**Kick-off: owl robot for the table-top construction range**

Our customer is a school-supplies brand that has its kits made under contract. It wants a small wheeled robot that looks like an owl. Children of eight and up screw it together in class, watch it waddle across the desk beating its wings, then take it apart and use the pieces for other builds. The range has had no moving animal so far, and teachers ask for one.

What it has to do:

- Waddle forward and beat both wings. It need not steer, sense or carry anything.
- Cross a 1 m table in 10 s or less.
- Stand by itself wherever it stops, also on a desk that slopes 10 degrees.
- Run for 1 hour on household batteries giving 9 V, drawing 2 W as it walks. Children change the batteries without tools.
- Stay within 300 mm wide, 150 mm long and 210 mm tall at every point of its motion, so that it fits the marked lane and the shelf.
- Weigh no more than 450 g with batteries.

What it has to survive:

- A push of 30 N straight down on the head.
- Children holding wheels and wings while it runs. Each driven shaft, and what hangs on it, must take 0.24 N m, and nothing may burn out.
- Dry classrooms, and repeated building and stripping.

What it has to fit: the range has holes on 12 mm centres and M3 screws. Each class set has one screwdriver and one 5.5 mm spanner, and the frame must need nothing else.

Volume is 10,000 kits a year. The works cost should stay below 25 euros a kit, packed, with tooling spread over three years. The customer will trade features for price before it trades sturdiness.

Please come back with a layout, the process for each piece, and a straight answer on every figure above.

The designer's answer:

Two motions are asked for, a waddle and a wing beat, and the price decides how many motors I may spend on them. Steering would need a motor for each wheel, and so three in all. It isn't asked for, so one motor turns both wheels and a second beats both wings. They are the same unit, which saves a set of moulds.

**One motor with two ends**

Both jobs need a shaft that comes out on both sides. A gear motor with its motor in line leaves only one end free, so I stand a 130-size motor beside the shaft, in a case of 49 × 25 × 46 mm. Four spur stages of module 0.5 (9:33, 10:39, 16:33, 10:39) give 115:1. The second gear idles on the output axis, which keeps the case short, and its pinion has 16 teeth because it must leave a wall round that shaft.

At 6 V the motor turns 9,000 rpm, so the output runs free at 78 rpm. With the current limited to 0.8 A it gives 3.5 mN m, and 3.5 × 115 × 0.6 = 0.24 N m at the output, just what the brief allows. The last tooth then carries 0.24 / 0.00975 = 25 N. On a face of 4.8 mm, with a form factor of 0.28, that is about 37 MPa. The acetal pinion stands about 60, but the output gear is nylon, which stands about 40 when damp, so its teeth aren't shown to hold. Acetal and nylon gears alternate.

**Waddling**

Each wheel is bolted to a crank arm, 12 mm off the axle, and the two arms point opposite ways. With the tyres' middles 86 mm apart the body rocks by atan(24/86) = 16 degrees to each side. A wheel bored off centre would do the same, but could never roll true in another build. With the arms left off, my discs fit straight on the shaft. The same disc also serves as wing crank, so one mould makes all four.

Lifting the whole 375 g on one arm takes 3.7 N × 12 mm = 0.044 N m, against 0.08 N m rated. The wheel motor gets 4.7 V, for 60 rpm, ramped over half a second so that the start doesn't throw the owl off its feet.

The third support is a tail skid with two dome nuts 36 mm apart, which are ordinary hardware and slide. The battery sits just ahead of it and keeps the weight behind the axle.

**Wings from one shaft**

The chest motor lies across two posts at ±30 mm, where its ears meet them. Standing upright it would add 24 mm and take the owl to about 211 mm, over the limit. Its shaft is then 11.5 mm off centre, so the links differ: 48 mm between pivots in front for the right wing, 84 mm behind for the left. The right wing swings from about 3 to 71 degrees and the left from 9 to 57, rising nearly together. A centred shaft would beat evenly, but the ears would miss the posts. I accept the uneven beat.

The wing plates have nine rows of holes and are 105 mm long. Eleven rows, as on the spine, would reach about 297 mm across, right at the limit, and strike the floor. Each wing weighs some 35 g with its screws, so lifting both takes less than 0.02 N m at the crank.

To let the right wing rise, the head plate is one hole shorter on that side, and a small shoulder plate sets the neck posts in by 12 mm. It is as thick as the nuts under the left neck posts, so the head sits level.

**Plates, angles and posts**

All plates together cover about 18,000 mm². In 1.2 mm steel they would weigh 172 g, in 2.4 mm ABS 46 g. Steel would take the owl to 501 g, so the plates are ABS. At this volume they are injection moulded, with leaning edges for release and all holes in the one pull. Tray, discs, arms, motor cases and gears are moulded too, as are the rubber tyres and grommets. Cards, pads and labels are die-cut, and the board is routed.

The push on the head sets the thickness. The head plate spans 48 mm between neck posts: 30 × 48 / 4 = 360 N mm on a section of 15.4 × 2.4 mm through its holes, or 24 MPa, where ABS stands about 40. If the whole push goes down one long post, the deck bends at the spine's edge, 18 mm away, to 23 MPa. With 15 N on each wheel, 19.2 mm outside the middle of the front bearing, the shaft bends by 288 N mm. That is 34 MPa at its thinnest section, the 3.6 mm flats inside the case. Acetal stands about 60, enough for a level push but not for one that lands on a single wheel, so the core of the shaft is a turned steel spindle. Its flats plug into a moulded rear end and into the output gear.

The corner pieces are loaded at a narrow leg, so they are 1.2 mm steel. There are 14 in each kit, 140,000 a year, which pays for stamping dies where laser cutting and bending would cost more on every piece. They are tumbled, for fingers, and nickel plated. Hexagon posts and nuts are catalogue M3 parts with 5.5 mm flats, so the one spanner fits. Small tapping screws hold the motor cases, arms and wing cranks. Their cross is the size of the M3 screws', so the one screwdriver turns them too.

**Supply and leads**

Six AA cells would give 9 V and run longer, but weigh about 138 g against 46 g for a 6LR61 block, and 467 g is over the limit. The block lies crosswise in a tray on the tail. Turned lengthwise from the same front wall, the tray's 58 mm would make the owl 153 mm long. A spring tongue holds the block on its snaps, so that it can be changed by hand.

The controller lies flat behind the face, with a slide switch as the only stop. It pulses the motors. Dropping the voltage in resistors would draw about 0.35 A from the block, some 3 W, instead of 0.22 A. It switches a stalled motor off after half a second, and each motor has a resettable fuse.

Three pairs of leads end in keyed plugs, and the battery's plug is too large for a motor's socket. The wheel and battery leads climb the right post under a releasable tie. No lead crosses a moving joint.

**Building it**

The works presses in the spindles, closes the motors, rivets the snaps and solders the board. The child puts brackets on the motors, builds deck, tray and skid onto the spine, and sets that on the wheel motor. Posts, chest motor and shoulders follow, then wheels and wings. Each crank pin is tightened on the bench, where its head can be reached, and disc and link go on together. Head, board, plugs, face card and battery come last; the wing cards go on with the wings. Wheels and wings come off again without opening a motor.

**Against the brief**

- Width: met, about 256 mm of 300 with the wings up.
- Length: met, about 134 mm of 150. The spine plate alone takes 132 mm.
- Height: met, about 187 mm of 210 at full rock.
- Mass: not shown. I estimate 375 g, but with every screw and nut counted as solid steel it comes to about 430 g of the 450 allowed, before the wings' springs. All pieces have to be weighed, and posts or plates lightened if they go over.
- Speed: 166 mm a turn at 60 rpm crosses 1 m in 6 s without slip. To be tested.
- Standing on a slope: I estimate 12 degrees. The centre of mass has to be worked out for the worst stop, also facing downhill with the wings up, and the result tested.
- Supply: met at 9 V. The draw is 0.22 A × 9 V = 2 W, and about 350 mAh at that drain gives 1.6 h. Both to be tested.
- Battery change: no tool is needed. The tongue takes an estimated 4 N/mm × 2.8 mm = 11 N to bend back, and whether every child manages that is to be tested.
- 30 N on the head: the sections above hold for a push at the middle of the head plate while the body is level. The face card and the board stand above that plate and meet a hand first, and a push near the edge, or at full rock, puts most of it on one wheel. Both are to be tested. All 30 N on the left wheel bends the shaft by 576 N mm at the front bearing and by about 500 N mm at the flats, 6 mm further in. That is 60 MPa, all that acetal stands, so the spindle is steel, which stands over 200, at some cost and 5 g a motor. It reaches 6.4 mm into the nylon output gear and presses on it with 6 × 540 / (3.2 × 6.4²) = 25 MPa. A grip of 4.4 mm would make that 51, and damp nylon stands about 40. The weakest place left is the gear's nylon spline, just outside the bearing: 30 N × 17.4 mm on a section of 13.6 mm³ is 38 MPa, nearly all it stands. That is too close to count as held, so the spline must be made thicker.
- 0.24 N m at the axle: not shown, for the output gear's nylon teeth. They need a wider face or a stronger plastic, to be proved on the first gears.
- Nothing burns out: the current limit, the cut-out and the fuses are there for it. Repeated holding is to be tested.
- 0.24 N m at the wing crank: missed near dead centre. The shaft holds it, the gears are in the same doubt as at the axle, and a held wing then bends its link angle or bows the rear link. I estimate that 6 to 8 N on a raised wing's tip is enough when the body is held. A free-standing owl tips over first, but children do hold it, so each link must drive its wing through a spring at the hinge, which stays put in a free beat and gives by the whole beat, both ways, before strip or angle bends. Its force has to be worked out, and it adds to the cost.
- Grid, M3 and tools: met for the frame. The motors' ears and their brackets meet on holes 12 mm apart, since 10 mm would suit a smaller ear but no other piece of the range. The 2.2 mm screws in the arms and wing cranks have the M3 screws' cross, as a finer one may need a smaller driver. A plain tie on the leads would have to be cut, so this one has a catch that opens by hand and a 10 mm tail to close it again.
- Dry classrooms: met, since the exposed steel is plated or blackened and nothing else outside can rust.
- Repeated building and stripping: open. The cards are glued on, so they need a fixing that comes off, and the buyer must say how many builds the lock nuts and plastic threads have to last.
- Cost: not costed. It must be, from quotes, before any mould is ordered. One motor design used twice, one disc used four times, no steering and stamped angles serve it.

Two gaps are small. The wing tips clear the floor by an estimated 2 mm at the worst angles, without play, and the right wing passes just over 1 mm under the face plate. A loosely built owl may rub, so the play has to be added up, and the wings or the face plate moved if it closes either gap. A finger can be crushed under that plate as the wing rises, so the wings' springs must be weak enough to spare it. The lead notch that each motor doesn't use stays open.

**Not yet in the model that follows**

- Holding up its release: the wings' springs, the thicker spline, the stronger output teeth and the cards' removable fixing, since moulds and dies depend on them.

design.py (build123d, millimetres) builds the pieces and their assembly, and ends with product, the parts list, where each made piece names the folder of its shop programs. Its other words: bodies: what moves as one, the first standing still; joins: how the copies of a body hold; joints: a tree, each at 0 in the pose drawn; loops: pins that close a linkage; couples: gears, screws, belts and cables; rolls: how it runs on the floor; cables: drawn only; order: each copy with the way it comes from, and how far; show: about six seconds of the product at work; along: threaded on before the wire is fixed; wobbles: wheels off centre; limbs: a latch, tab or flap that bends as part of its piece; yearly: how many are made in a year; spec: the ratings, loads, sizes and flows of such a product; drives: what moves each axis. Part 1 of 2:

FILE: design.py
"""Owl robot of a construction kit: it waddles on two cranked wheels and beats its wings.

x runs to the owl's left, y backward, z up."""
import math
from collections import namedtuple

from build123d import *


# ---- The kit's grid
PITCH = 12
HOLE = 3.3  # clears M3
PLATE = 2.4
PLATE_CORNER = 3
EDGE, NARROW_EDGE, WING_EDGE = 6, 5, 4.5  # from the last hole to a plate's edge
DIMPLE_D, DIMPLE_DEPTH = 4, 0.2
WING_ROWS, WING_COLUMNS, WING_BORE = 9, 4, 9.5
SPINE_ROWS = 11
FRONT_LINK_HOLES = 5
REAR_LINK_HOLES = 8
SKID_BAR_HOLES = 4
DRAFT = 0.6  # degrees, on moulded walls
SHUT_OFF = 3.5  # degrees, where the halves of a mould close on each other
INSIDE_R, FLOOR_R = 0.9, 0.75  # between the walls of a moulded shell, and between wall and floor
LEAD_IN = 0.3

# ---- Steel angles
STEEL = 1.2
BEND_R = 1
ANGLE_WIDTH = 9
ANGLE_CORNER = 3
SQUARE_CORNER, SHORT_ANGLE_END = 0.6, 5.5  # the short angle is cut square, this far past its last holes
FIRST_HOLE = 7  # from the outside of the other leg
TWO_HOLES = (FIRST_HOLE, FIRST_HOLE + PITCH)
MOTOR_DROP = 20  # from the back of a motor bracket's flange to the motor's middle
EAR_PITCH = PITCH
EAR_HOLES = (MOTOR_DROP - EAR_PITCH / 2, MOTOR_DROP + EAR_PITCH / 2)
BRACKET_CORNER = 1.5
COLLAR = 1.2  # drawn round each tapped hole
HINGE_HALF = 1.5 * PITCH + FIRST_HOLE  # from a wing's middle to the outside of its angles
HINGE_PLAY = 0.2  # outside each lug of the shoulder bracket

# ---- M3 x 0.5 hardware: ISO 7045, ISO 4032, ISO 10511, DIN 1587, DIN 137
M3, M3_PITCH = 3, 0.5
HEAD_D, HEAD_H = 5.6, 2.4
FLATS = 5.5
NUT, LOCK_NUT, DOME_NUT = 2.4, 4, 6
WASHER_D, WASHER_BORE, WASHER = 7, 3.2, 0.5
TAPPING_D, TAPPING_HEAD_D, TAPPING_HEAD_H = 2.2, 4.2, 1.8
PILOT, PILOT_MOUTH = 1.8, 1.9  # cored for a tapping screw; a drafted hole starts wider
CASE_SCREW, ARM_SCREW, DISC_SCREW = 38, 13, 9.5
ARM_SPACER_D, ARM_SPACER_BORE, ARM_SPACER_L = 5, 2.7, 4  # catalogue round spacer, under the screw on the motor's axis
SPACER_D, SPACER_BORE, SPACER_L = 4.5, 3.2, 3  # catalogue round spacer
LUG_HALF = HINGE_HALF - STEEL - LOCK_NUT - HINGE_PLAY  # the shoulder bracket lies between the lock nuts of a wing's pivots

# ---- Hexagon posts, catalogue M3 spacers: body, stud (0: tapped at both ends), depth of thread
SHORT_POST = (8, 6, 5)
LONG_POST = (50, 10, 8)
NECK_POST = (20, 0, 8)
BOARD_POST = (6, 8, 4.5)
LINK_POST = (12, 8, 7)
SKID_POST = (35, 0, 8)  # two of them carry the skid under the tail

# ---- Gear motor, in its own frame: x along the case, z from the rear cover's face along the shaft
CASE_L, CASE_W, CASE_H = 49, 25, 46
CASE_WALL, CASE_CORNER, CASE_EDGE = 1.5, 2, 0.8
REAR_SEAM = 6.5
GEAR_SEAM = 30.5
GEAR_DECK = 1.5
COVER_WALL = 1.2  # the gear cover's sides, which stand 0.7 clear of the largest wheels
EAR_Z, EAR, EAR_SPAN, EAR_WIDTH, EAR_X = 34, 3, 68, 21, 2.5 * PITCH
CORNER_X, CORNER_Y, COLUMN_R, CASE_HOLE = 21.6, 9.6, 2.6, 2.4
POCKET_R, POCKET_DEPTH = 2.6, 2
NOTCH_W, NOTCH_H = 4.4, 3
PIT_X, PIT_D, PIT_DEPTH = 20, 1.6, 0.3  # in the rear cover's face
LIP, LIP_H, LIP_PLAY = 1.2, 1.2, 0.05
SHAFT_X = -11.5
REAR_BOSS_D, REAR_BOSS = 9.6, 4
HOOD_D, HOOD_BORE, HOOD = 15, 12.4, 3.5
SHAFT_GAP = 0.6  # from the case to the shaft's shoulders
RUNNING = 0.2  # play in moulded bearings
PRESS = 0.04
LABEL_X, LABEL_L, LABEL_W, LABEL_CORNER, LABEL = 6.5, 22, 11, 1, 0.2

# Gear train: pinion and wheel of each stage, 115:1 in all
MODULE, PRESSURE_ANGLE, SHIFT, BACKLASH = 0.5, 20, 0.4, 0.08
STAGES = ((9, 33), (10, 39), (16, 33), (10, 39))
PINION, WHEEL = 0, 1
ADDENDA = ((0.85, 1), (0.9, 1.25), (0.95, 1.25), (0.9, 1.25))  # in modules; long teeth stay in mesh through the bearings' play
TIP_ROOM = 0.2
RATIOS = [wheel / pinion for pinion, wheel in STAGES]
PIN_X = SHAFT_X + MODULE * sum(STAGES[3]) / 2
CAN_X = PIN_X + MODULE * sum(STAGES[0]) / 2
FACES, LAYER_GAP = (1.5, 1.6, 2.2, 4.8), 0.7  # the gap is wider than the gears can float
WEB_INNER, WEB_OUTER, WEB = 10, 15, 2.6  # the output gear is cored between hub and rim
TIP_BEVEL = 0.7  # its teeth pass under the seat of the gear pin
LAYERS = [GEAR_SEAM + (k + 1) * LAYER_GAP + sum(FACES[:k]) for k in range(4)]  # underside of each wheel
GEAR_TOP = LAYERS[3] + FACES[3]
GEAR_FLOAT = 0.1
PIN_D, PIN_L, PIN_Z, PIN_BOSS_D, PIN_PRESS, PIN_PLAY = 2, 18, 27, 4.4, 0.03, 0.12
GEAR_SEAT_D, GEAR_LEAD_IN, PINION_PRESS = 6.9, 0.15, 0.06
GATE_WELL_D, GATE_WELL = 1.8, 0.6  # each wheel's gate lies sunk in its underside, clear of what passes below
GATE_RADII = (4.6, 4.6, 4.6, 6.2)
JOURNAL_D, SPINDLE_D, SPINDLE_FLATS, SPINDLE_GRIP = 7, 4.8, 3.6, 6.4  # the grip ends just short of the arm screw's point
SPINDLE_Z, SPINDLE_SEAT, SLEEVE_D = 4.5, 12, 8  # the spindle's lower end, and its seat in the rear shaft
SHAFT_COLLAR_D, SHAFT_COLLAR = 9.5, 1.5
SPLINE_TEETH, SPLINE_D, SPLINE_ROOT, SPLINE_L, SPLINE_PLAY = 16, 6, 5.2, 5.5, 0.06
FRONT_SHOULDER = CASE_H + SHAFT_GAP
REAR_SHOULDER = -REAR_BOSS - SHAFT_GAP

# Brushed motor of size 130, to the FA-130 drawing
CAN_D, CAN_FLATS, CAN_L, CAN_EDGE = 20.1, 15.1, 25, 0.8
CAN_NOSE_D, CAN_NOSE, CAN_TAIL_D, CAN_TAIL = 6.15, 1.7, 10, 2.3
NOSE_PLAY = 0.1
MOTOR_PAD_D, MOTOR_PAD, MOTOR_PAD_SQUEEZE, MOTOR_PAD_SEAT_D = 9, 0.8, 0.2, 10.6  # foam holds the can on the deck, from 0.2 under its length to 0.3 over
ROTOR_D, ROTOR_OUT = 2, 9.5
CAN_Z = GEAR_SEAM - GEAR_DECK
MOTOR_PAD_Z = CAN_Z - CAN_L - CAN_TAIL + MOTOR_PAD_SQUEEZE - MOTOR_PAD
TAG_Y, TAG_W, TAG_T, TAG_L = 7, 1.6, 0.4, 1.8
CRADLE_H, CRADLE_WALL, CRADLE_R = 12, 1.4, 0.7
CAPACITOR_D, CAPACITOR_T, CAPACITOR_X, CAPACITOR_LEG = 4.5, 1.8, 9.5, 0.5
WIRE = 1.2
GROMMET_LIP, GROMMET_NECK, GROMMET_SLOT = 0.9, CASE_WALL + 0.05, (2 * WIRE - 0.2, WIRE - 0.2)  # the slot grips the leads
TIE_W, TIE_T, TIE_HEAD, TIE_TAIL = 2.5, 1, 4.5, 10

# ---- Disc (wheel and wing crank), tyre, crank arm
DISC_D, DISC, DISC_RELIEF = 47, 3, 0.4
DISC_RIM_D, DISC_CENTRE_D, DISC_RING_D = 40, 13, 8
DISC_HOLES, DISC_HOLE, CRANK_R = 6, 4.8, 14.5
HUB_D, DISC_HUB, RECESS_D, RECESS = 11.6, 8, 8.4, 2
DISC_H = DISC_HUB + DISC
TYRE_D, TYRE_W, TYRE_LIP, TYRE_EDGE = 53, 5.4, 1, 0.8
TYRE_CROWN = 0.2  # the tread falls away on both sides of its seam
TYRE_STRETCH = 0.8  # by which its groove is smaller than the disc
ARM_HUB, ARM, ARM_SPIGOT = 5.5, PLATE, 5
ARM_H = ARM_HUB + ARM
END_PLAY, LINK_PLAY = 0.3, 0.5  # of a crank pin in its disc, and of a link behind its lock nut
HEAD_SEAT_D = 6.2  # behind each hole of a disc, sunk by the end play

# ---- Battery tray, for a 6LR61 block (46.5 to 48.5 long)
TRAY_W, TRAY_H, TRAY_WALL, TRAY_FLOOR = 30, 18, 1.6, 1.8
TRAY_END, END_WALL = 28, 4.2  # from the tabs' middle to the outside of the wall with the snaps
WELL_D = 10  # each rivet's head lies sunk in a well, where nothing straight can touch both
FENCE, FENCE_H = 1.4, 2.6  # a rib between the poles
TAB, TAB_L, TAB_Y, TAB_EDGE = 2, 34, 1.5 * PITCH, 4.5
BATTERY_L, BATTERY_W, BATTERY_H = 46, 26.5, 17.5
SNAP_PITCH, SNAP_STUD, SNAP_SOCKET, SNAP_H = 12.7, 5.7, 8.4, 2.5  # IEC 60086 miniature snaps
SNAP_BASE, SNAP_PIN_D, SNAP_HOLE, SNAP_GRIP, SNAP_HEAD_D, SNAP_HEAD = 0.6, 3, 3.2, 1.4, 5, 0.6
SCOOP_W, SCOOP_Z = 18, 7  # a thumb reaches the battery through the rear wall
SNAP_Z = TRAY_FLOOR + BATTERY_H / 2
SNAP_WALL = TRAY_END - END_WALL
BATTERY_X = SNAP_WALL - SNAP_BASE - SNAP_H
BATTERY_END = BATTERY_X - BATTERY_L
STROKE = SNAP_H + 0.3  # that takes the block off its snaps
# The far wall is a spring tongue on a strip of the floor. Its two noses press on the block's end and reach over it
TONGUE_L, TONGUE_W, TONGUE_H, TONGUE_SLOT, TONGUE_PRESS = 12, 15, 22, 1.2, 0.04
NOSE_Y, NOSE_W, NOSE_Z, NOSE_LIP, NOSE_PLAY_Z, NOSE_RISE = 9.9, 1.6, 17, 2.6, 0.2, 0.7
FINGER_W = 13  # a finger pushes the block home through the tongue
TONGUE_X = BATTERY_END - STROKE - 0.3
TRAY_FAR = TONGUE_X - TRAY_FLOOR

# ---- Controller
BOARD_W, BOARD_FRONT, BOARD_BACK, BOARD, BOARD_CORNER = 60, -6, 40, 1.6, 1.5
BOARD_HOLES = [(s * 1.5 * PITCH, y) for s in (-1, 1) for y in (0, PITCH)]
BOARD_HOLE = 3.2
# The battery's plug (JST XH) is too large to enter a motor's socket (JST PH)
Connector = namedtuple("Connector", "socket plug length width height y wall floor pitch pin drill cap")
XH = Connector("Socket", "Plug", length=7.4, width=5.75, height=7, y=-0.5, wall=0.8, floor=2, pitch=2.5, pin=0.64, drill=1, cap=2.5)
PH = Connector("Motor socket", "Motor plug", length=5.9, width=4.5, height=6, y=-0.55, wall=0.5, floor=1.6, pitch=2, pin=0.5, drill=0.75, cap=2)
SOCKETS = {"battery": (XH, 18, 24), "wheel": (PH, -24, 33), "chest": (PH, -24, 21)}
SOCKET_TAIL, PLUG_KEY = 3.4, 1.5

# ---- Cards. An edge is one point (straight) or two (an arc through the first)
CARD, CARD_CORNER = 0.5, 0.5
PAD_L, PAD_W, PAD_CORNER, PAD = 20, 12, 1, 3
FACE_EDGES = [
    [(-38.5, 0.5)], [(-38, 16), (-38, 32)], [(-41.5, 43), (-40.5, 52.5)], [(-45, 64), (-39, 72)], [(-32.5, 72.5)],
    [(-33.5, 65)], [(-20, 67.5)], [(-9.5, 67.5), (0, 63.5)], [(11, 68.5), (23, 68.5)], [(32.5, 65.5)], [(28.5, 71), (23.5, 76)],
    [(35.5, 73.5)], [(45, 61.5), (40.5, 49)], [(41.5, 40), (39, 32)], [(39, 16), (41.5, 0)],
    [(33, 4)], [(29.5, 2.5)], [(25, 5)], [(17.5, 2)], [(14.5, 4.5)], [(7.5, 2.5)], [(2, 5.5)], [(-1, 3.5)],
    [(-6.5, 6)], [(-14, 3)], [(-17, 5.5)], [(-22.5, 2.5)], [(-28, 5.5)],
]
WING_EDGES = [
    [(-15, -5)], [(10, -20)], [(25, -50), (15, -77)], [(12, -82.5)], [(14, -92.5)], [(5, -88.5)], [(0, -93.5)], [(-7, -89)],
    [(-14, -94)], [(-23, -64), (-25.5, -40)], [(-22.5, -20), (-15, -5)],
]
BOW_R, BOW_Y, BOW = 450, -42, 3.04  # a wing card is supplied flat and arches over its pad once stuck on: radius, place and height of its crest

# ---- Where things stand
AXLE_Z = TYRE_D / 2
SPINE_Z = AXLE_Z + MOTOR_DROP
DECK_Z = SPINE_Z + PLATE
POST_X = 2.5 * PITCH
MIDDLE_Y = PITCH / 2  # of the deck, the wheel motor and the shoulders
BRACKET_X = PITCH / 2 + FIRST_HOLE
BRACKET_Y = PITCH + FIRST_HOLE
FOOT_Z = DECK_Z + PLATE
SHOULDER_Z = FOOT_Z + SHORT_POST[0] + LONG_POST[0] + STEEL
CHEST_Z = SHOULDER_Z - MOTOR_DROP
HINGE_Z = SHOULDER_Z + FIRST_HOLE
WING_X = TWO_HOLES[1]  # from the hinge to the wing's inner face
NECK_Z = SHOULDER_Z + STEEL + PLATE
HEAD_Z = NECK_Z + NECK_POST[0]
BOARD_Z = HEAD_Z + PLATE + BOARD_POST[0]
FACE_Y = -TWO_HOLES[1]
FACE_ANGLE_Z = HEAD_Z + PLATE  # the face's angles lie on the head plate, so that the raised wings pass under the face plate
FACE_PLATE_Z = FACE_ANGLE_Z + FIRST_HOLE + PITCH / 2
FACE_CARD_Z = SHOULDER_Z - 1
TIE_Z = CHEST_Z - 20
TRAY_X, TRAY_Y = PITCH / 2, 5.5 * PITCH
WHEEL_MOTOR_X = BRACKET_X - EAR_Z
CHEST_MOTOR_Y = BRACKET_Y - EAR_Z
LINK_ROW = {"right": 3, "left": 5}  # pitches below the hinge
FRONT_PIN_ANGLE, REAR_PIN_ANGLE = 275, 80  # from +x toward +z; the splines set the rear one
PIN_HOLE = {"front": 0, "rear": 2}  # which of the disc's holes takes the pin
AXLE_ANGLE = 12  # by which the left arm points above level, and the right one below
WHEEL_PHASE = {"left": 0, "right": 22.5}

UP, DOWN, LEFT, RIGHT, BACK, FRONT = (0, 0, 1), (0, 0, -1), (1, 0, 0), (-1, 0, 0), (0, 1, 0), (0, -1, 0)
ON_FLOOR = (Align.CENTER, Align.CENTER, Align.MIN)


# ================================================================ sketches
def slope(height, degrees=DRAFT):
    """How far a drafted wall leans over that height."""
    return height * math.tan(math.radians(degrees))


def polar(r, degrees):
    return (r * math.cos(math.radians(degrees)), r * math.sin(math.radians(degrees)))


def level(z):
    return Plane.XY.offset(z)


def section(points):
    """Half section (r, z) of a round feature."""
    with BuildSketch(Plane.XZ) as sketch:
        Polygon(*points, align=None)
    return sketch.sketch


def rounded(length, width, corner, z=0):
    with BuildSketch(level(z)) as sketch:
        RectangleRounded(length, width, corner)
    return sketch.sketch


def circles(points, d, z=0):
    with BuildSketch(level(z)) as sketch:
        with Locations(*points):
            Circle(d / 2)
    return sketch.sketch


def oblongs(points, length, width, z=0):
    with BuildSketch(level(z)) as sketch:
        with Locations(*points):
            Rectangle(length, width)
    return sketch.sketch


def double_flat(d, flats, z=0):
    with BuildSketch(level(z)) as sketch:
        Circle(d / 2)
        Rectangle(flats, 2 * d, mode=Mode.INTERSECT)
    return sketch.sketch


def hexagon(z=0):
    with BuildSketch(level(z)) as sketch:
        RegularPolygon(FLATS / 2, 6, major_radius=False)
    return sketch.sketch


def spline(z, play=0, x=0):
    """Serrations of the shaft ends; with play, of their sockets."""
    step = 360 / SPLINE_TEETH
    flanks = ((SPLINE_ROOT, -0.34), (SPLINE_D, -0.15), (SPLINE_D, 0.15), (SPLINE_ROOT, 0.34))
    with BuildSketch(level(z)) as sketch:
        with Locations((x, 0)):
            Polygon(*[polar(d / 2 + play, (k + share) * step) for k in range(SPLINE_TEETH) for d, share in flanks], align=None)
    return sketch.sketch


def teeth(stage, member, z, on_x=True):
    """Involute outline of a stage's pinion or wheel, with a tooth (or else a gap) on +x. Pinions are shifted out, wheels in."""
    count, shift = STAGES[stage][member], SHIFT if member == PINION else -SHIFT
    addendum, dedendum = ADDENDA[stage][member], ADDENDA[stage][1 - member] + TIP_ROOM
    alpha, pitch_r = math.radians(PRESSURE_ANGLE), MODULE * count / 2
    base, tip, root = pitch_r * math.cos(alpha), pitch_r + MODULE * (addendum + shift), pitch_r - MODULE * (dedendum - shift)
    thickness = MODULE * (math.pi / 2 + 2 * shift * math.tan(alpha)) - BACKLASH / 2
    involute = lambda a: math.tan(a) - a
    half = lambda r: math.degrees(thickness / (2 * pitch_r) + involute(alpha) - involute(math.acos(min(1, base / r))))
    start = base if base > root + 0.05 else root
    flank, step = (start, 0.6 * start + 0.4 * tip, tip), 360 / count
    with BuildSketch(level(z)) as sketch:
        with BuildLine():
            for k in range(count):
                middle = (k if on_x else k + 0.5) * step
                ThreePointArc(*[polar(r, middle - half(r)) for r in flank])
                Line(polar(tip, middle - half(tip)), polar(tip, middle + half(tip)))
                ThreePointArc(*[polar(r, middle + half(r)) for r in flank[::-1]])
                radii = [start, root] if start > root else [root]
                Polyline(*[polar(r, middle + half(start)) for r in radii], *[polar(r, middle + step - half(start)) for r in radii[::-1]])
        make_face()
    return sketch.sketch


def card_outline(edges):
    """A card's outline, with the small radius that a steel rule leaves at sharp corners."""
    with BuildSketch() as sketch:
        with BuildLine():
            here = edges[0][0]
            for edge in edges[1:] + edges[:1]:
                if len(edge) == 2:
                    ThreePointArc(here, *edge)
                elif edge[0] != here:
                    Line(here, edge[0])
                here = edge[-1]
        make_face()
        sharp = []
        for vertex in sketch.vertices():
            ways = [e.tangent_at(Vector(vertex)) for e in sketch.edges() if any((Vector(v) - Vector(vertex)).length < 1e-6 for v in e.vertices())]
            if 20 < ways[0].get_angle(ways[1]) < 160:
                sharp.append(vertex)
        fillet(sharp, CARD_CORNER)
    return sketch.sketch


def grid(columns, rows):
    return [((i - (columns - 1) / 2) * PITCH, (j - (rows - 1) / 2) * PITCH) for i in range(columns) for j in range(rows)]


# ================================================================ plates and links
def plate(columns, rows, more_holes=(), bores=(), dimples=(), corner=PLATE_CORNER, edge=EDGE):
    with BuildPart() as part:
        extrude(rounded((columns - 1) * PITCH + 2 * edge, (rows - 1) * PITCH + 2 * edge, corner), PLATE, taper=2 * DRAFT)
        extrude(circles([*grid(columns, rows), *more_holes], HOLE), PLATE, mode=Mode.SUBTRACT)
        if bores:
            extrude(circles(bores, WING_BORE), PLATE, taper=-2 * DRAFT, mode=Mode.SUBTRACT)
        if dimples:
            extrude(circles(dimples, DIMPLE_D, PLATE), -DIMPLE_DEPTH, mode=Mode.SUBTRACT)
    return part.part


def make_spine_plate():
    return plate(2, SPINE_ROWS, more_holes=grid(1, SPINE_ROWS), dimples=grid(1, SPINE_ROWS - 1))


def make_cross_plate():
    return plate(6, 2, dimples=grid(5, 1))


def make_head_plate():
    """One hole shorter on the right, where the raised wing passes."""
    return plate(5, 2, dimples=grid(4, 1), edge=NARROW_EDGE)


def make_shoulder_plate():
    """Sets the right neck posts in, clear of the raised wing"""
    return plate(2, 2)


def make_wing_plate():
    return plate(WING_COLUMNS, WING_ROWS, more_holes=[(0, s * 3.5 * PITCH) for s in (-1, 1)], bores=[(0, s * 2.5 * PITCH) for s in (-1, 1)], edge=WING_EDGE)


def strip(holes):
    return plate(holes, 1, dimples=grid(holes - 1, 1), corner=BRACKET_CORNER, edge=NARROW_EDGE)


def make_front_link():
    return strip(FRONT_LINK_HOLES)


def make_rear_link():
    return strip(REAR_LINK_HOLES)


def make_skid_bar():
    return strip(SKID_BAR_HOLES)


# ================================================================ steel angles
def angle(leg_holes, corner, end=ANGLE_WIDTH / 2, tapped=False):
    """The flange lies along +x with two holes, the leg rises along +z; the origin is the outer corner."""
    flange, leg = TWO_HOLES[-1] + end, leg_holes[-1] + end
    with BuildPart() as part:
        with BuildSketch(Plane.XZ) as side:
            Polygon((0, 0), (flange, 0), (flange, STEEL), (STEEL, STEEL), (STEEL, leg), (0, leg), align=None)
            fillet(side.vertices().sort_by_distance((STEEL, STEEL, 0))[0], BEND_R)
            fillet(side.vertices().sort_by_distance((-STEEL, -STEEL, 0))[0], BEND_R + STEEL)
        extrude(amount=ANGLE_WIDTH / 2, both=True)
        fillet(part.edges().filter_by(Axis.Z).group_by(Axis.X)[-1] + part.edges().filter_by(Axis.X).group_by(Axis.Z)[-1], corner)
        extrude(circles([(x, 0) for x in TWO_HOLES], HOLE), STEEL, mode=Mode.SUBTRACT)
        if tapped:
            extrude(Plane.YZ * circles([(0, z) for z in leg_holes], M3 + STEEL), STEEL + COLLAR)
        extrude(Plane.YZ * circles([(0, z) for z in leg_holes], M3 if tapped else HOLE), STEEL + COLLAR, mode=Mode.SUBTRACT)
    return part.part


def make_long_angle():
    return angle(TWO_HOLES, ANGLE_CORNER)


def make_short_angle():
    return angle(TWO_HOLES[:1], SQUARE_CORNER, SHORT_ANGLE_END)


def make_motor_bracket():
    return angle(EAR_HOLES, BRACKET_CORNER, tapped=True)


def make_shoulder_bracket():
    """The kit's U bracket: both lugs of a wing's hinge."""
    inner, leg = LUG_HALF - STEEL, FIRST_HOLE + ANGLE_WIDTH / 2
    with BuildPart() as part:
        with BuildSketch(Plane.XZ) as side:
            Polygon((0, 0), (LUG_HALF, 0), (LUG_HALF, leg), (inner, leg), (inner, STEEL), (0, STEEL), align=None)
            fillet(side.vertices().sort_by_distance((inner, STEEL, 0))[0], BEND_R)
            fillet(side.vertices().sort_by_distance((LUG_HALF + STEEL, -STEEL, 0))[0], BEND_R + STEEL)
        extrude(amount=ANGLE_WIDTH / 2, both=True)
        fillet(part.edges().filter_by(Axis.X).group_by(Axis.Z)[-1], ANGLE_CORNER)
        extrude(circles([(PITCH / 2, 0)], HOLE), STEEL, mode=Mode.SUBTRACT)
        extrude(Plane.YZ * circles([(0, FIRST_HOLE)], HOLE, inner), STEEL, mode=Mode.SUBTRACT)
        mirror(about=Plane.YZ)
    return part.part


# ================================================================ wheels and cranks
def socket_lead_in():
    return section([(0, 0), (SPLINE_D / 2 + 0.15, 0), (SPLINE_ROOT / 2 - 0.15, 0.7), (0, 0.7)])


def spline_lead_in(z, way):
    """What is turned off the end of a spline that ends at z."""
    return section([(SPLINE_ROOT / 2 - 0.1, z), (SPLINE_D / 2 + 0.1, z), (SPLINE_D / 2 + 0.1, z - way * 0.6)])


def make_disc():
    """Wheel and wing crank. The hub's face is z = 0."""
    hub, web_in, web_out = HUB_D / 2, DISC_HUB + DISC_RELIEF, DISC_H - DISC_RELIEF
    rim, edge, centre = DISC_RIM_D / 2, DISC_D / 2, DISC_CENTRE_D / 2
    holes = [polar(CRANK_R, k * 360 / DISC_HOLES) for k in range(DISC_HOLES)]
    with BuildPart() as part:
        revolve(section([
            (WASHER_BORE / 2, 0), (hub - slope(web_in) - LEAD_IN, 0), (hub - slope(web_in), LEAD_IN), (hub, web_in - DISC_RELIEF), (hub + DISC_RELIEF, web_in),
            (rim - DISC_RELIEF, web_in), (rim, DISC_HUB), (edge - LEAD_IN, DISC_HUB), (edge, DISC_HUB + LEAD_IN), (edge, DISC_H - LEAD_IN), (edge - LEAD_IN, DISC_H),
            (rim, DISC_H), (rim - DISC_RELIEF, web_out), (centre + DISC_RELIEF, web_out), (centre, DISC_H),
            (RECESS_D / 2 + 0.1, DISC_H), (RECESS_D / 2, DISC_H - RECESS), (WASHER_BORE / 2, DISC_H - RECESS)]), Axis.Z)
        extrude(circles(holes, DISC_RING_D, DISC_HUB), DISC)
        extrude(circles(holes, DISC_HOLE, DISC_HUB), DISC, mode=Mode.SUBTRACT)
        extrude(circles(holes, HEAD_SEAT_D, DISC_HUB), DISC + END_PLAY - SPACER_L, mode=Mode.SUBTRACT)
        extrude(spline(0, SPLINE_PLAY), SPLINE_L + 0.2, taper=DRAFT, mode=Mode.SUBTRACT)
        revolve(socket_lead_in(), Axis.Z, mode=Mode.SUBTRACT)
    return part.part


def make_tyre():
    """Its groove takes the disc's rim. The middle plane is z = 0."""
    inner, shoulder, half = DISC_D / 2 - TYRE_LIP, TYRE_D / 2 - TYRE_CROWN, TYRE_W / 2
    with BuildPart() as part:
        with BuildSketch(Plane.XZ) as ring:
            Polygon((inner, -half), (shoulder, -half), (TYRE_D / 2, 0), (shoulder, half), (inner, half), align=None)
            fillet(ring.vertices().group_by(Axis.X)[1], TYRE_EDGE)
            Rectangle(DISC_D - TYRE_STRETCH, DISC, mode=Mode.SUBTRACT)
        revolve(axis=Axis.Z)
    return part.part


def make_crank_arm():
    """Hub on the motor's spline at the origin; one pitch along +x a splined spigot keys the wheel."""
    hub = HUB_D / 2
    with BuildPart() as part:
        extrude(Pos(PITCH / 2, 0) * rounded(2 * PITCH, PITCH, PLATE_CORNER, ARM_HUB), ARM, taper=DRAFT)
        revolve(section([(0, 0), (hub - slope(ARM_HUB) - LEAD_IN, 0), (hub - slope(ARM_HUB), LEAD_IN), (hub, ARM_HUB), (0, ARM_HUB)]), Axis.Z)
        extrude(spline(ARM_H, x=PITCH), ARM_SPIGOT, taper=DRAFT)
        revolve(Pos(PITCH, 0) * spline_lead_in(ARM_H + ARM_SPIGOT, 1), Axis((PITCH, 0, 0), UP), mode=Mode.SUBTRACT)
        extrude(circles([(PITCH, 0)], WASHER_BORE, ARM_H + ARM_SPIGOT), -ARM - ARM_SPIGOT, taper=-DRAFT, mode=Mode.SUBTRACT)
        extrude(circles([(0, 0)], CASE_HOLE, ARM_HUB), ARM, taper=DRAFT, mode=Mode.SUBTRACT)
        extrude(spline(0, SPLINE_PLAY), SPLINE_L + 0.2, taper=DRAFT, mode=Mode.SUBTRACT)
        revolve(socket_lead_in(), Axis.Z, mode=Mode.SUBTRACT)
    return part.part


# ================================================================ gear motor
CORNERS = [(sx * CORNER_X, sy * CORNER_Y) for sx in (-1, 1) for sy in (-1, 1)]
SCREW_CORNERS = [(x, y) for x, y in CORNERS if x * y > 0]
POCKET_CORNERS = [(x, y) for x, y in CORNERS if x * y < 0]
NECK = slope(GEAR_SEAM - REAR_SEAM)  # by which the body narrows toward the gear cover
WAIST_Z = (REAR_SEAM + GEAR_SEAM) / 2  # where the body's corner holes are narrowest


def case_outline(z, inset=0):
    return rounded(CASE_L - 2 * inset, CASE_W - 2 * inset, max(CASE_CORNER - inset, 0.6), z)


def corner_blocks(corners, r, z):
    """Round toward the middle of the case, and running out past its walls."""
    with BuildSketch(level(z)) as sketch:
        with Locations(*[(x + math.copysign(r, x), y + math.copysign(r, y)) for x, y in corners]):
            RectangleRounded(4 * r, 4 * r, r)
    return sketch.sketch


def room_outline(z, inset, narrower):
    """The inside of the case, less its four corner columns."""
    walls = (CASE_L / 2 - inset - CASE_WALL, CASE_W / 2 - inset - CASE_WALL)
    with BuildSketch(level(z)) as sketch:
        Rectangle(2 * walls[0], 2 * walls[1])
        add(corner_blocks(CORNERS, COLUMN_R - narrower, 0), mode=Mode.SUBTRACT)
        fillet([v for v in sketch.vertices() if math.isclose(abs(v.X), walls[0]) or math.isclose(abs(v.Y), walls[1])], INSIDE_R)
    return sketch.sketch


def case_room(z, inset, depth):
    """The hollow of a case part, from its mouth at z to its floor."""
    lean = slope(abs(depth))
    with BuildPart() as room:
        loft([room_outline(z, inset, lean), room_outline(z + depth, inset + lean, 0)], ruled=True)
        fillet(room.faces().sort_by(Axis.Z)[-1 if depth > 0 else 0].edges(), FLOOR_R)
    return room.part


def notch_outline(bottom, top, play=0):
    """A lead notch between two heights, as seen along the case; its sides lean."""
    half = lambda z: NOTCH_W / 2 + slope(z - CASE_WALL, SHUT_OFF) - play
    with BuildSketch() as sketch:
        Polygon((-half(bottom), bottom), (half(bottom), bottom), (half(top), top), (-half(top), top), align=None)
    return sketch.sketch


def make_case_body():
    depth = CAN_Z - REAR_SEAM
    inner_x, inner_y = CASE_L / 2 - NECK - COVER_WALL, CASE_W / 2 - NECK - COVER_WALL
    flat = (CAN_FLATS + RUNNING) / 2
    first_seat, second_seat = [z - GEAR_FLOAT for z in LAYERS[:2]]
    with BuildPart() as part:
        extrude(case_outline(REAR_SEAM), GEAR_SEAM - REAR_SEAM, taper=DRAFT)
        add(case_room(REAR_SEAM, 0, depth), mode=Mode.SUBTRACT)
        # Cradle for the motor's flats: a cross wall and two ribs
        extrude(oblongs([(CAN_X - flat - CRADLE_WALL / 2, 0)], CRADLE_WALL, CASE_W - CASE_WALL, CAN_Z), -CRADLE_H, taper=DRAFT)
        sides = part.faces(Select.LAST).filter_by(lambda face: abs(face.normal_at().X) > 0.99)
        fillet([edge for edge in sides.edges() if edge.center().Z > CAN_Z - CRADLE_H + CRADLE_R], CRADLE_R)
        rib_l = inner_x + COVER_WALL / 2 - CAN_X - flat
        extrude(oblongs([(CAN_X + flat + rib_l / 2, s * NOTCH_W) for s in (-1, 1)], rib_l, CRADLE_WALL, CAN_Z), -CRADLE_H, taper=DRAFT)
        extrude(circles([(PIN_X, 0)], PIN_BOSS_D, CAN_Z), PIN_Z - 1 - CAN_Z, taper=DRAFT)
        # Tongues that close the lead notches, and lips that locate the gear cover
        for s in (-1, 1):
            extrude(Plane.YZ.offset(s * (CASE_L - CASE_WALL) / 2) * notch_outline(CASE_WALL + NOTCH_H, REAR_SEAM, LIP_PLAY), CASE_WALL / 2, both=True)
        extrude(oblongs([(0, s * (inner_y - LIP_PLAY - LIP / 2)) for s in (-1, 1)], CASE_L / 2, LIP, GEAR_SEAM), LIP_H)
        extrude(oblongs([(s * (inner_x - LIP_PLAY - LIP / 2), 0) for s in (-1, 1)], LIP, CASE_W / 3, GEAR_SEAM), LIP_H)
        # Seats on which the first two gears turn, clear of the deck
        extrude(circles([(PIN_X, 0)], PIN_BOSS_D, GEAR_SEAM), first_seat - GEAR_SEAM, taper=DRAFT)
        extrude(circles([(SHAFT_X, 0)], GEAR_SEAT_D, GEAR_SEAM), second_seat - GEAR_SEAM, taper=DRAFT)
        extrude(circles([(SHAFT_X, 0)], SPINDLE_D + RUNNING, CAN_Z), second_seat - CAN_Z, mode=Mode.SUBTRACT)
        extrude(circles([(SHAFT_X, 0)], SPINDLE_D + RUNNING + 2 * LEAD_IN, CAN_Z), LEAD_IN, taper=45, mode=Mode.SUBTRACT)
        extrude(circles([(CAN_X, 0)], CAN_NOSE_D + NOSE_PLAY, CAN_Z), GEAR_DECK, mode=Mode.SUBTRACT)
        extrude(circles([(CAN_X, 0)], CAN_NOSE_D + NOSE_PLAY + 2 * LEAD_IN, CAN_Z), LEAD_IN, taper=45, mode=Mode.SUBTRACT)
        extrude(circles([(PIN_X, 0)], PIN_D - PIN_PRESS, PIN_Z), first_seat - PIN_Z, mode=Mode.SUBTRACT)
        extrude(circles([(PIN_X, 0)], PIN_D - PIN_PRESS + 2 * LEAD_IN, first_seat), -LEAD_IN, taper=45, mode=Mode.SUBTRACT)
        extrude(circles(CORNERS, CASE_HOLE, WAIST_Z), WAIST_Z - REAR_SEAM, both=True, taper=-DRAFT, mode=Mode.SUBTRACT)
    return part.part


def make_rear_cover():
    depth, boss, bore = REAR_SEAM - CASE_WALL, REAR_BOSS_D / 2, (JOURNAL_D + RUNNING) / 2
    with BuildPart() as part:
        extrude(case_outline(REAR_SEAM), -REAR_SEAM, taper=DRAFT)
        fillet(part.edges().group_by(Axis.Z)[0], CASE_EDGE)
        add(case_room(REAR_SEAM, 0, -depth), mode=Mode.SUBTRACT)
        # Empty pockets on the diagonal without screws; their pegs locate the cover in the body
        extrude(corner_blocks(POCKET_CORNERS, POCKET_R + 1.1, CASE_WALL) & case_outline(CASE_WALL, CASE_WALL / 2), POCKET_DEPTH)
        extrude(corner_blocks(POCKET_CORNERS, POCKET_R, 0), POCKET_DEPTH, mode=Mode.SUBTRACT)
        extrude(circles(POCKET_CORNERS, CASE_HOLE + NECK - RUNNING, REAR_SEAM), 2 * LIP_H, taper=2 * DRAFT)
        extrude(circles(SCREW_CORNERS, CASE_HOLE), REAR_SEAM, mode=Mode.SUBTRACT)
        extrude(Plane.YZ * notch_outline(CASE_WALL, REAR_SEAM), CASE_L / 2, both=True, mode=Mode.SUBTRACT)
        extrude(circles([(PIT_X, 0)], PIT_D), PIT_DEPTH, mode=Mode.SUBTRACT)
        # Seat of the pad under the motor's end, and the bearing of the rear shaft
        extrude(circles([(CAN_X, 0)], MOTOR_PAD_SEAT_D, CASE_WALL), MOTOR_PAD_Z - CASE_WALL, mode=Mode.SUBTRACT)
        shaft = Axis((SHAFT_X, 0, 0), UP)
        revolve(Pos(SHAFT_X, 0) * section([(0, 0), (boss, 0), (boss - slope(REAR_BOSS), -REAR_BOSS), (0, -REAR_BOSS)]), shaft)
        revolve(Pos(SHAFT_X, 0) * section([(0, -REAR_BOSS), (bore, -REAR_BOSS), (bore + slope(REAR_BOSS), CASE_WALL - LEAD_IN), (bore + LEAD_IN, CASE_WALL), (0, CASE_WALL)]), shaft, mode=Mode.SUBTRACT)
    return part.part


def make_gear_cover():
    ceiling, boss_z = CASE_H - CASE_WALL, GEAR_TOP + 2 * GEAR_FLOAT
    depth, bore, shaft = ceiling - GEAR_SEAM, (JOURNAL_D + RUNNING) / 2, Axis((SHAFT_X, 0, 0), UP)
    inset = NECK + COVER_WALL - CASE_WALL
    with BuildPart() as part:
        extrude(case_outline(EAR_Z, NECK), CASE_H - EAR_Z, taper=DRAFT)
        fillet(part.edges().group_by(Axis.Z)[-1], CASE_EDGE)
        extrude(case_outline(EAR_Z, NECK), GEAR_SEAM - EAR_Z, taper=DRAFT)
        extrude(rounded(EAR_SPAN, EAR_WIDTH, BRACKET_CORNER, EAR_Z), EAR, taper=DRAFT)
        add(case_room(GEAR_SEAM, inset, depth), mode=Mode.SUBTRACT)
        extrude(circles([(sx * EAR_X, sy * EAR_PITCH / 2) for sx in (-1, 1) for sy in (-1, 1)], HOLE, EAR_Z), EAR, mode=Mode.SUBTRACT)
        extrude(circles(CORNERS, PILOT_MOUTH, GEAR_SEAM), depth, taper=DRAFT, mode=Mode.SUBTRACT)
        extrude(circles(CORNERS, PILOT + 2 * LEAD_IN, GEAR_SEAM), LEAD_IN, taper=45, mode=Mode.SUBTRACT)
        # Seat of the gear pin
        extrude(circles([(PIN_X, 0)], PIN_BOSS_D, ceiling), boss_z - ceiling, taper=DRAFT)
        extrude(circles([(PIN_X, 0)], PIN_D + LIP_PLAY, boss_z), PIN_Z + PIN_L + LIP_PLAY - boss_z, mode=Mode.SUBTRACT)
        extrude(circles([(PIN_X, 0)], PIN_D + LIP_PLAY + 2 * LEAD_IN, boss_z), LEAD_IN, taper=45, mode=Mode.SUBTRACT)
        # Bearing of the output gear, and the hood over the hub
        extrude(circles([(SHAFT_X, 0)], REAR_BOSS_D, ceiling), boss_z - ceiling, taper=DRAFT)
        revolve(Pos(SHAFT_X, 0) * section([(HOOD_BORE / 2, CASE_H), (HOOD_D / 2, CASE_H), (HOOD_D / 2 - slope(HOOD), CASE_H + HOOD), (HOOD_BORE / 2 + slope(HOOD), CASE_H + HOOD)]), shaft)
        revolve(Pos(SHAFT_X, 0) * section([(0, boss_z), (bore + LEAD_IN, boss_z), (bore, boss_z + LEAD_IN), (bore, CASE_H), (0, CASE_H)]), shaft, mode=Mode.SUBTRACT)
    return part.part


def bore_with_lead_in(d, bottom, top):
    return section([(0, bottom), (d / 2 + GEAR_LEAD_IN, bottom), (d / 2, bottom + GEAR_LEAD_IN), (d / 2, top), (0, top)])


def gate_well(stage):
    return circles([(GATE_RADII[stage], 0)], GATE_WELL_D, LAYERS[stage])


def make_motor_pinion():
    bottom, top = LAYERS[0] - GEAR_FLOAT, LAYERS[1] + FACES[1]
    with BuildPart() as part:
        extrude(teeth(0, PINION, bottom), top - bottom)
        revolve(bore_with_lead_in(ROTOR_D - PINION_PRESS, bottom, top), Axis.Z, mode=Mode.SUBTRACT)
    return part.part


def compound_gear(stage, bore, wheel_on_x, pinion_on_x):
    """The wheel of one stage under the pinion of the next; heights are those in the case."""
    wheel_top = LAYERS[stage] + FACES[stage]
    top = GEAR_TOP + GEAR_FLOAT if stage == 2 else LAYERS[stage + 2] - GEAR_FLOAT
    with BuildPart() as part:
        extrude(teeth(stage, WHEEL, LAYERS[stage], wheel_on_x), FACES[stage])
        extrude(teeth(stage + 1, PINION, wheel_top, pinion_on_x), top - wheel_top)
        revolve(bore_with_lead_in(bore, LAYERS[stage], top), Axis.Z, mode=Mode.SUBTRACT)
        extrude(gate_well(stage), GATE_WELL, taper=15, mode=Mode.SUBTRACT)
    return part.part


def make_first_gear():
    return compound_gear(0, PIN_D + PIN_PLAY, True, False)


def make_second_gear():
    return compound_gear(1, SPINDLE_D + RUNNING, True, True)


def make_third_gear():
    return compound_gear(2, PIN_D + PIN_PLAY, True, False)


def make_output_gear():
    top, tip = FRONT_SHOULDER + SPLINE_L, MODULE * (STAGES[3][WHEEL] / 2 + ADDENDA[3][WHEEL] - SHIFT)
    with BuildPart() as part:
        extrude(teeth(3, WHEEL, LAYERS[3]), FACES[3])
        revolve(section([(tip - TIP_BEVEL, GEAR_TOP), (tip + TIP_BEVEL, GEAR_TOP), (tip + TIP_BEVEL, GEAR_TOP - 2 * TIP_BEVEL)]), Axis.Z, mode=Mode.SUBTRACT)
        revolve(section([(WEB_INNER / 2, GEAR_TOP), (WEB_INNER / 2 + LEAD_IN, LAYERS[3] + WEB), (WEB_OUTER / 2 - LEAD_IN, LAYERS[3] + WEB), (WEB_OUTER / 2, GEAR_TOP)]), Axis.Z, mode=Mode.SUBTRACT)
        extrude(circles([(0, 0)], JOURNAL_D, GEAR_TOP), FRONT_SHOULDER - GEAR_TOP)
        extrude(spline(FRONT_SHOULDER), SPLINE_L, taper=DRAFT)
        revolve(spline_lead_in(top, 1), Axis.Z, mode=Mode.SUBTRACT)
        extrude(double_flat(SPINDLE_D - PRESS, SPINDLE_FLATS - PRESS, LAYERS[3]), SPINDLE_GRIP + 0.2, mode=Mode.SUBTRACT)
        extrude(circles([(0, 0)], PILOT, LAYERS[3]), top - LAYERS[3], mode=Mode.SUBTRACT)
        extrude(circles([(0, 0)], PILOT + 2 * LEAD_IN, top), -LEAD_IN, taper=45, mode=Mode.SUBTRACT)
        extrude(gate_well(3), GATE_WELL, taper=15, mode=Mode.SUBTRACT)
    return part.part


def make_spindle():
    """Steel core of the output shaft: plugs into rear shaft and output gear by flats, and carries the second gear on the way."""
    seat_top = SPINDLE_Z + SPINDLE_SEAT
    with BuildPart() as part:
        extrude(double_flat(SPINDLE_D, SPINDLE_FLATS, SPINDLE_Z), SPINDLE_SEAT)
        extrude(circles([(0, 0)], SPINDLE_D, seat_top), LAYERS[3] - seat_top)
        extrude(double_flat(SPINDLE_D, SPINDLE_FLATS, LAYERS[3]), SPINDLE_GRIP)
        levels = part.edges().group_by(Axis.Z)
        chamfer(levels[0] + levels[-1], LEAD_IN)
    return part.part


def make_rear_shaft():
    """Moulded rear end of the output shaft, with a sleeve for the spindle."""
    end, collar_z = REAR_SHOULDER - SPLINE_L, CASE_WALL + 2 * GEAR_FLOAT
    sleeve_z, journal, sleeve = collar_z + SHAFT_COLLAR, JOURNAL_D / 2, SLEEVE_D / 2
    seat_top = SPINDLE_Z + SPINDLE_SEAT
    with BuildPart() as part:
        revolve(section([
            (0, REAR_SHOULDER), (journal, REAR_SHOULDER), (journal + slope(REAR_BOSS), collar_z), (SHAFT_COLLAR_D / 2, collar_z), (SHAFT_COLLAR_D / 2, sleeve_z),
            (sleeve, sleeve_z), (sleeve - slope(seat_top - sleeve_z), seat_top), (0, seat_top)]), Axis.Z)
        extrude(spline(REAR_SHOULDER), -SPLINE_L, taper=DRAFT)
        revolve(spline_lead_in(end, -1), Axis.Z, mode=Mode.SUBTRACT)
        extrude(double_flat(SPINDLE_D - PRESS, SPINDLE_FLATS - PRESS, SPINDLE_Z - 0.2), SPINDLE_SEAT + 0.2, mode=Mode.SUBTRACT)
        extrude(circles([(0, 0)], PILOT_MOUTH, end), sleeve_z - end, taper=DRAFT, mode=Mode.SUBTRACT)
        extrude(circles([(0, 0)], PILOT + 2 * LEAD_IN, end), LEAD_IN, taper=45, mode=Mode.SUBTRACT)
    return part.part


def make_grommet():
    """Fills a lead notch; z runs outward through the wall from its inner face, y along the motor's axis."""
    half, top = NOTCH_W / 2, NOTCH_H / 2
    lip = [(half - 0.1, -top), (half - 0.1, FLOOR_R - top), (half + GROMMET_LIP, FLOOR_R + GROMMET_LIP - top), (half + GROMMET_LIP, top)]  # clears the round corner at the floor
    with BuildPart() as part:
        extrude(Pos(0, -CASE_WALL - top) * notch_outline(CASE_WALL, CASE_WALL + NOTCH_H), GROMMET_NECK)
        with BuildSketch(level(-GROMMET_LIP), level(GROMMET_NECK)):
            Polygon(*lip, *[(-x, y) for x, y in lip[::-1]], align=None)
        extrude(amount=GROMMET_LIP)
        with BuildSketch(level(-GROMMET_LIP)):
            SlotOverall(*GROMMET_SLOT)
        extrude(amount=GROMMET_NECK + 2 * GROMMET_LIP, mode=Mode.SUBTRACT)
    return part.part


def make_motor_pad():
    with BuildPart() as part:
        extrude(circles([(0, 0)], MOTOR_PAD_D), MOTOR_PAD)
    return part.part


def make_label():
    with BuildPart() as part:
        extrude(rounded(LABEL_L, LABEL_W, LABEL_CORNER), LABEL)
    return part.part


# ================================================================ tray, board, cards
def scoop(width, plane):
    """A notch for a finger, open upward."""
    with BuildSketch(plane) as sketch:
        Polygon((-width / 2, SCOOP_Z), (width / 2, SCOOP_Z), (width / 2 + 1, TONGUE_H + 1), (-width / 2 - 1, TONGUE_H + 1), align=None)
        fillet(sketch.vertices().group_by(Axis.Y)[0], PLATE_CORNER)
    return sketch.sketch


def nose_wedges():
    """The noses' sides, which lean as the steel under them must."""
    with BuildPart() as part:
        with BuildSketch(Plane.YZ.offset(TRAY_FAR)):
            with Locations(*[(s * NOSE_Y, 0) for s in (-1, 1)]):
                Trapezoid(NOSE_W + 2 * slope(TONGUE_H, SHUT_OFF), TONGUE_H, 90 - SHUT_OFF, align=(Align.CENTER, Align.MIN))
        extrude(amount=TONGUE_L)
    return part.part


def tongue_noses():
    """They press on the block's end, and their lips reach over it."""
    root, face, lip_z, foot = TONGUE_X - TRAY_FLOOR / 2, BATTERY_END + TONGUE_PRESS, TRAY_FLOOR + BATTERY_H + NOSE_PLAY_Z, NOSE_Z - 2
    tip = face + NOSE_LIP
    with BuildPart() as part:
        with BuildSketch(Plane.XZ):
            Polygon((root, foot), (face, NOSE_Z), (face, lip_z), (tip, lip_z + NOSE_RISE), (tip, lip_z + NOSE_RISE + 1), (face, TONGUE_H), (root, TONGUE_H), align=None)
        extrude(amount=TRAY_W / 2, both=True)
        add(nose_wedges(), mode=Mode.INTERSECT)
    return part.part


def make_battery_tray():
    """Three holes in each tab; two of them meet the spine's rows."""
    inside, poles = TRAY_W - 2 * TRAY_WALL, [(s * SNAP_PITCH / 2, SNAP_Z) for s in (-1, 1)]
    near, beyond = SNAP_WALL - slope(SNAP_Z - TRAY_FLOOR), TRAY_FAR - TRAY_WALL
    window = (inside - TONGUE_W) / 2
    with BuildPart() as part:
        extrude(Pos((TRAY_END + TRAY_FAR) / 2, 0) * rounded(TRAY_END - TRAY_FAR, TRAY_W, TRAY_WALL / 2), TRAY_H, taper=DRAFT)
        extrude(rounded(TAB_L, 2 * (TAB_Y + TAB_EDGE), PLATE_CORNER), TAB, taper=DRAFT)
        with BuildPart(mode=Mode.SUBTRACT) as room:
            extrude(Pos((near + beyond) / 2, 0) * rounded(near - beyond, inside, INSIDE_R, TRAY_FLOOR), TRAY_H - TRAY_FLOOR, taper=-DRAFT)
            fillet(room.faces().sort_by(Axis.Z)[0].edges(), FLOOR_R)
        extrude(circles([(k * PITCH, s * TAB_Y) for k in (-1, 0, 1) for s in (-1, 1)], HOLE), TAB, mode=Mode.SUBTRACT)
        extrude(scoop(SCOOP_W, Plane.XZ), -TRAY_W, mode=Mode.SUBTRACT)
        # Snap end: rivet holes, wells and the rib between the poles
        extrude(Plane.YZ * circles(poles, SNAP_HOLE), TRAY_END, mode=Mode.SUBTRACT)
        extrude(Plane.YZ * circles(poles, WELL_D, SNAP_WALL + SNAP_GRIP), END_WALL, taper=-2 * DRAFT, mode=Mode.SUBTRACT)
        extrude(oblongs([(SNAP_WALL + (SNAP_GRIP - FENCE_H) / 2, 0)], FENCE_H + SNAP_GRIP, FENCE, TRAY_FLOOR), TRAY_H - TRAY_FLOOR, taper=DRAFT)
        # Tongue: a window on each side of its strip, the upright, the finger notch and the noses
        extrude(oblongs([(TRAY_FAR, s * (TONGUE_W + window) / 2) for s in (-1, 1)], 2 * TONGUE_L, window, TRAY_FLOOR + FLOOR_R), -TRAY_FLOOR - FLOOR_R, taper=DRAFT, mode=Mode.SUBTRACT)
        extrude(oblongs([(TRAY_FAR + TRAY_FLOOR / 2, 0)], TRAY_FLOOR, inside - 2 * TONGUE_SLOT), TONGUE_H, taper=DRAFT)
        extrude(scoop(FINGER_W, Plane.YZ.offset(beyond)), TRAY_WALL + TRAY_FLOOR, mode=Mode.SUBTRACT)
        add(tongue_noses())
    return part.part


def make_controller():
    with BuildPart() as part:
        extrude(Pos(0, (BOARD_FRONT + BOARD_BACK) / 2) * rounded(BOARD_W, BOARD_BACK - BOARD_FRONT, BOARD_CORNER), BOARD)
        extrude(circles(BOARD_HOLES, BOARD_HOLE), BOARD, mode=Mode.SUBTRACT)
        for kind, x, y in SOCKETS.values():
            extrude(circles([(x + s * kind.pitch / 2, y) for s in (-1, 1)], kind.drill), BOARD, mode=Mode.SUBTRACT)
    return part.part


def make_face_card():
    with BuildPart() as part:
        extrude(card_outline(FACE_EDGES), CARD, dir=UP)
    return part.part


def wing_card(hand):
    with BuildPart() as part:
        extrude(card_outline([[(hand * x, y) for x, y in edge] for edge in WING_EDGES]), 2 * BOW, dir=UP)
        with BuildSketch(Plane.YZ):
            with Locations((BOW_Y, BOW - BOW_R)):
                Circle(BOW_R + CARD)
                Circle(BOW_R, mode=Mode.SUBTRACT)
        extrude(amount=WING_COLUMNS * PITCH, both=True, mode=Mode.INTERSECT)
    return part.part


def make_left_wing_card():
    return wing_card(1)


def make_right_wing_card():
    return wing_card(-1)


def make_foam_pad():
    with BuildPart() as part:
        extrude(rounded(PAD_L, PAD_W, PAD_CORNER), PAD)
    return part.part

# ================================================================ bought parts
def pan_screw(d, length, head_d, head_h, point):
    with BuildPart() as part:
        with BuildSketch(Plane.XZ):
            with BuildLine():
                Polyline((0.28 * head_d, head_h), (0, head_h), (0, -length), (point[0], -length), (d / 2, point[1] - length), (d / 2, 0), (head_d / 2, 0), (head_d / 2, 0.45 * head_h))
                ThreePointArc((head_d / 2, 0.45 * head_h), (0.42 * head_d, 0.8 * head_h), (0.28 * head_d, head_h))
            make_face()
        revolve(axis=Axis.Z)
        for sizes in ((0.55 * HEAD_D, 0.14 * HEAD_D), (0.14 * HEAD_D, 0.55 * HEAD_D)):  # one driver fits every screw
            extrude(oblongs([(0, 0)], *sizes, head_h), -0.6 * head_h, taper=8, mode=Mode.SUBTRACT)
    return part.part


def make_screw(length):
    return pan_screw(M3, length, HEAD_D, HEAD_H, (1.15, 0.35))


def make_tapping_screw(length):
    return pan_screw(TAPPING_D, length, TAPPING_HEAD_D, TAPPING_HEAD_H, (0.2, 1.8))


def make_post(length, stud, depth):
    """Tapped at z = 0; a stud, or a second tapped hole, at the top."""
    inner, outer, top = FLATS / 2 - 0.05, FLATS / 2 + 0.55, length + stud
    with BuildPart() as part:
        extrude(hexagon(), length)
        revolve(section([(0, 0), (inner, 0), (outer, outer - inner), (outer, length - outer + inner), (inner, length), (0, length)]), Axis.Z, mode=Mode.INTERSECT)
        extrude(circles([(0, 0)], M3), depth, mode=Mode.SUBTRACT)
        if stud:
            revolve(section([(0, length), (M3 / 2, length), (M3 / 2, top - LEAD_IN), (M3 / 2 - LEAD_IN, top), (0, top)]), Axis.Z)
        else:
            extrude(circles([(0, 0)], M3, length), -depth, mode=Mode.SUBTRACT)
    return part.part


def make_nut(height=NUT):
    """Plain, with a nylon ring, or domed, by its height."""
    neck = FLATS / 2 - 0.15
    with BuildPart() as part:
        extrude(hexagon(), NUT)
        revolve(section([(0, 0), (FLATS / 2 - 0.02, 0), (3.3, 0.35), (3.3, NUT - 0.35), (FLATS / 2 - 0.02, NUT), (0, NUT)]), Axis.Z, mode=Mode.INTERSECT)
        if height > NUT:
            extrude(circles([(0, 0)], 2 * neck, NUT), height - NUT)
            fillet(part.edges().group_by(Axis.Z)[-1], neck - 0.1 if height == DOME_NUT else 0.6)
        extrude(circles([(0, 0)], M3), 3.6 if height == DOME_NUT else height, mode=Mode.SUBTRACT)
    return part.part


def ring(d, bore, length):
    with BuildPart() as part:
        extrude(circles([(0, 0)], d), length)
        extrude(circles([(0, 0)], bore), length, mode=Mode.SUBTRACT)
    return part.part


def make_washer():
    """Plain, or a wave washer pressed flat."""
    return ring(WASHER_D, WASHER_BORE, WASHER)


def make_arm_spacer():
    return ring(ARM_SPACER_D, ARM_SPACER_BORE, ARM_SPACER_L)


def make_spacer():
    return ring(SPACER_D, SPACER_BORE, SPACER_L)


def make_gear_pin():
    with BuildPart() as part:
        Cylinder(PIN_D / 2, PIN_L, align=ON_FLOOR)
        chamfer(part.edges().filter_by(GeomType.CIRCLE), 0.2)
    return part.part


def make_motor_can():
    """The front face is z = 0."""
    with BuildPart() as part:
        extrude(double_flat(CAN_D, CAN_FLATS), -CAN_L)
        fillet(part.edges().group_by(Axis.Z)[-1], CAN_EDGE)
        extrude(circles([(0, 0)], CAN_NOSE_D), CAN_NOSE)
        extrude(circles([(0, 0)], CAN_TAIL_D, -CAN_L), -CAN_TAIL)
        extrude(oblongs([(0, s * TAG_Y) for s in (-1, 1)], TAG_W, TAG_T, -CAN_L), -TAG_L)
        extrude(circles([(0, 0)], ROTOR_D + 0.06, CAN_NOSE), -CAN_L - CAN_NOSE, mode=Mode.SUBTRACT)
    return part.part


def make_motor_rotor():
    with BuildPart() as part:
        extrude(circles([(0, 0)], ROTOR_D, ROTOR_OUT), -ROTOR_OUT - CAN_L)
        chamfer(part.edges().group_by(Axis.Z)[-1], 0.2)
    return part.part


def make_capacitor():
    """Its legs reach the motor's tags, CAPACITOR_X along +x."""
    reach, leg_y = CAPACITOR_X - TAG_W / 2, TAG_Y
    with BuildPart() as part:
        Cylinder(CAPACITOR_D / 2, CAPACITOR_T)
        fillet(part.edges().filter_by(GeomType.CIRCLE), 0.5)
        with BuildLine():
            FilletPolyline((reach, -leg_y), (0, -leg_y), (0, leg_y), (reach, leg_y), radius=2)
        with BuildSketch(Plane((reach, -leg_y, 0), z_dir=RIGHT)):
            Circle(CAPACITOR_LEG / 2)
        sweep()
    return part.part


def make_battery():
    """The face with the snaps is x = 0; the stud is plus."""
    with BuildPart() as part:
        extrude(Plane.YZ * rounded(BATTERY_W, BATTERY_H, 2), -BATTERY_L)
        extrude(Plane.YZ * circles([(-SNAP_PITCH / 2, 0)], SNAP_STUD), SNAP_H)
        extrude(Plane.YZ * circles([(SNAP_PITCH / 2, 0)], SNAP_SOCKET), SNAP_H)
        extrude(Plane.YZ * circles([(SNAP_PITCH / 2, 0)], SNAP_STUD - PRESS), SNAP_H, mode=Mode.SUBTRACT)
    return part.part


def make_snap(socket):
    """Stands on z = 0, riveted through the tray's wall; the lead is soldered to the rivet's head."""
    with BuildPart() as part:
        extrude(circles([(0, 0)], SNAP_SOCKET), SNAP_BASE + (SNAP_H if socket else 0))
        extrude(circles([(0, 0)], SNAP_STUD - PRESS if socket else SNAP_STUD, SNAP_BASE), SNAP_H, mode=Mode.SUBTRACT if socket else Mode.ADD)
        extrude(circles([(0, 0)], SNAP_PIN_D), -SNAP_GRIP)
        extrude(circles([(0, 0)], SNAP_HEAD_D, -SNAP_GRIP), -SNAP_HEAD)
    return part.part


def make_cable_tie():
    """Drawn tight round a post and the four leads that lie along its rear flat."""
    corner, back = FLATS / math.sqrt(3), FLATS / 2 + WIRE
    with BuildPart() as part:
        with BuildSketch() as band:
            Polygon((corner / 2, -FLATS / 2), (corner, 0), (2 * WIRE, back), (-2 * WIRE, back), (-corner, 0), (-corner / 2, -FLATS / 2), align=None)
            inside = band.sketch
            offset(amount=TIE_T)
            with Locations((0, back)):
                Rectangle(TIE_HEAD, TIE_HEAD - TIE_T, align=(Align.CENTER, Align.MIN))
            with Locations((0, back + 1.5 * TIE_T)):
                Rectangle(TIE_HEAD / 2 + TIE_TAIL, TIE_T, align=(Align.MAX, Align.MIN))
        extrude(amount=TIE_W / 2, both=True)
        extrude(inside, TIE_W, both=True, mode=Mode.SUBTRACT)
    return part.part
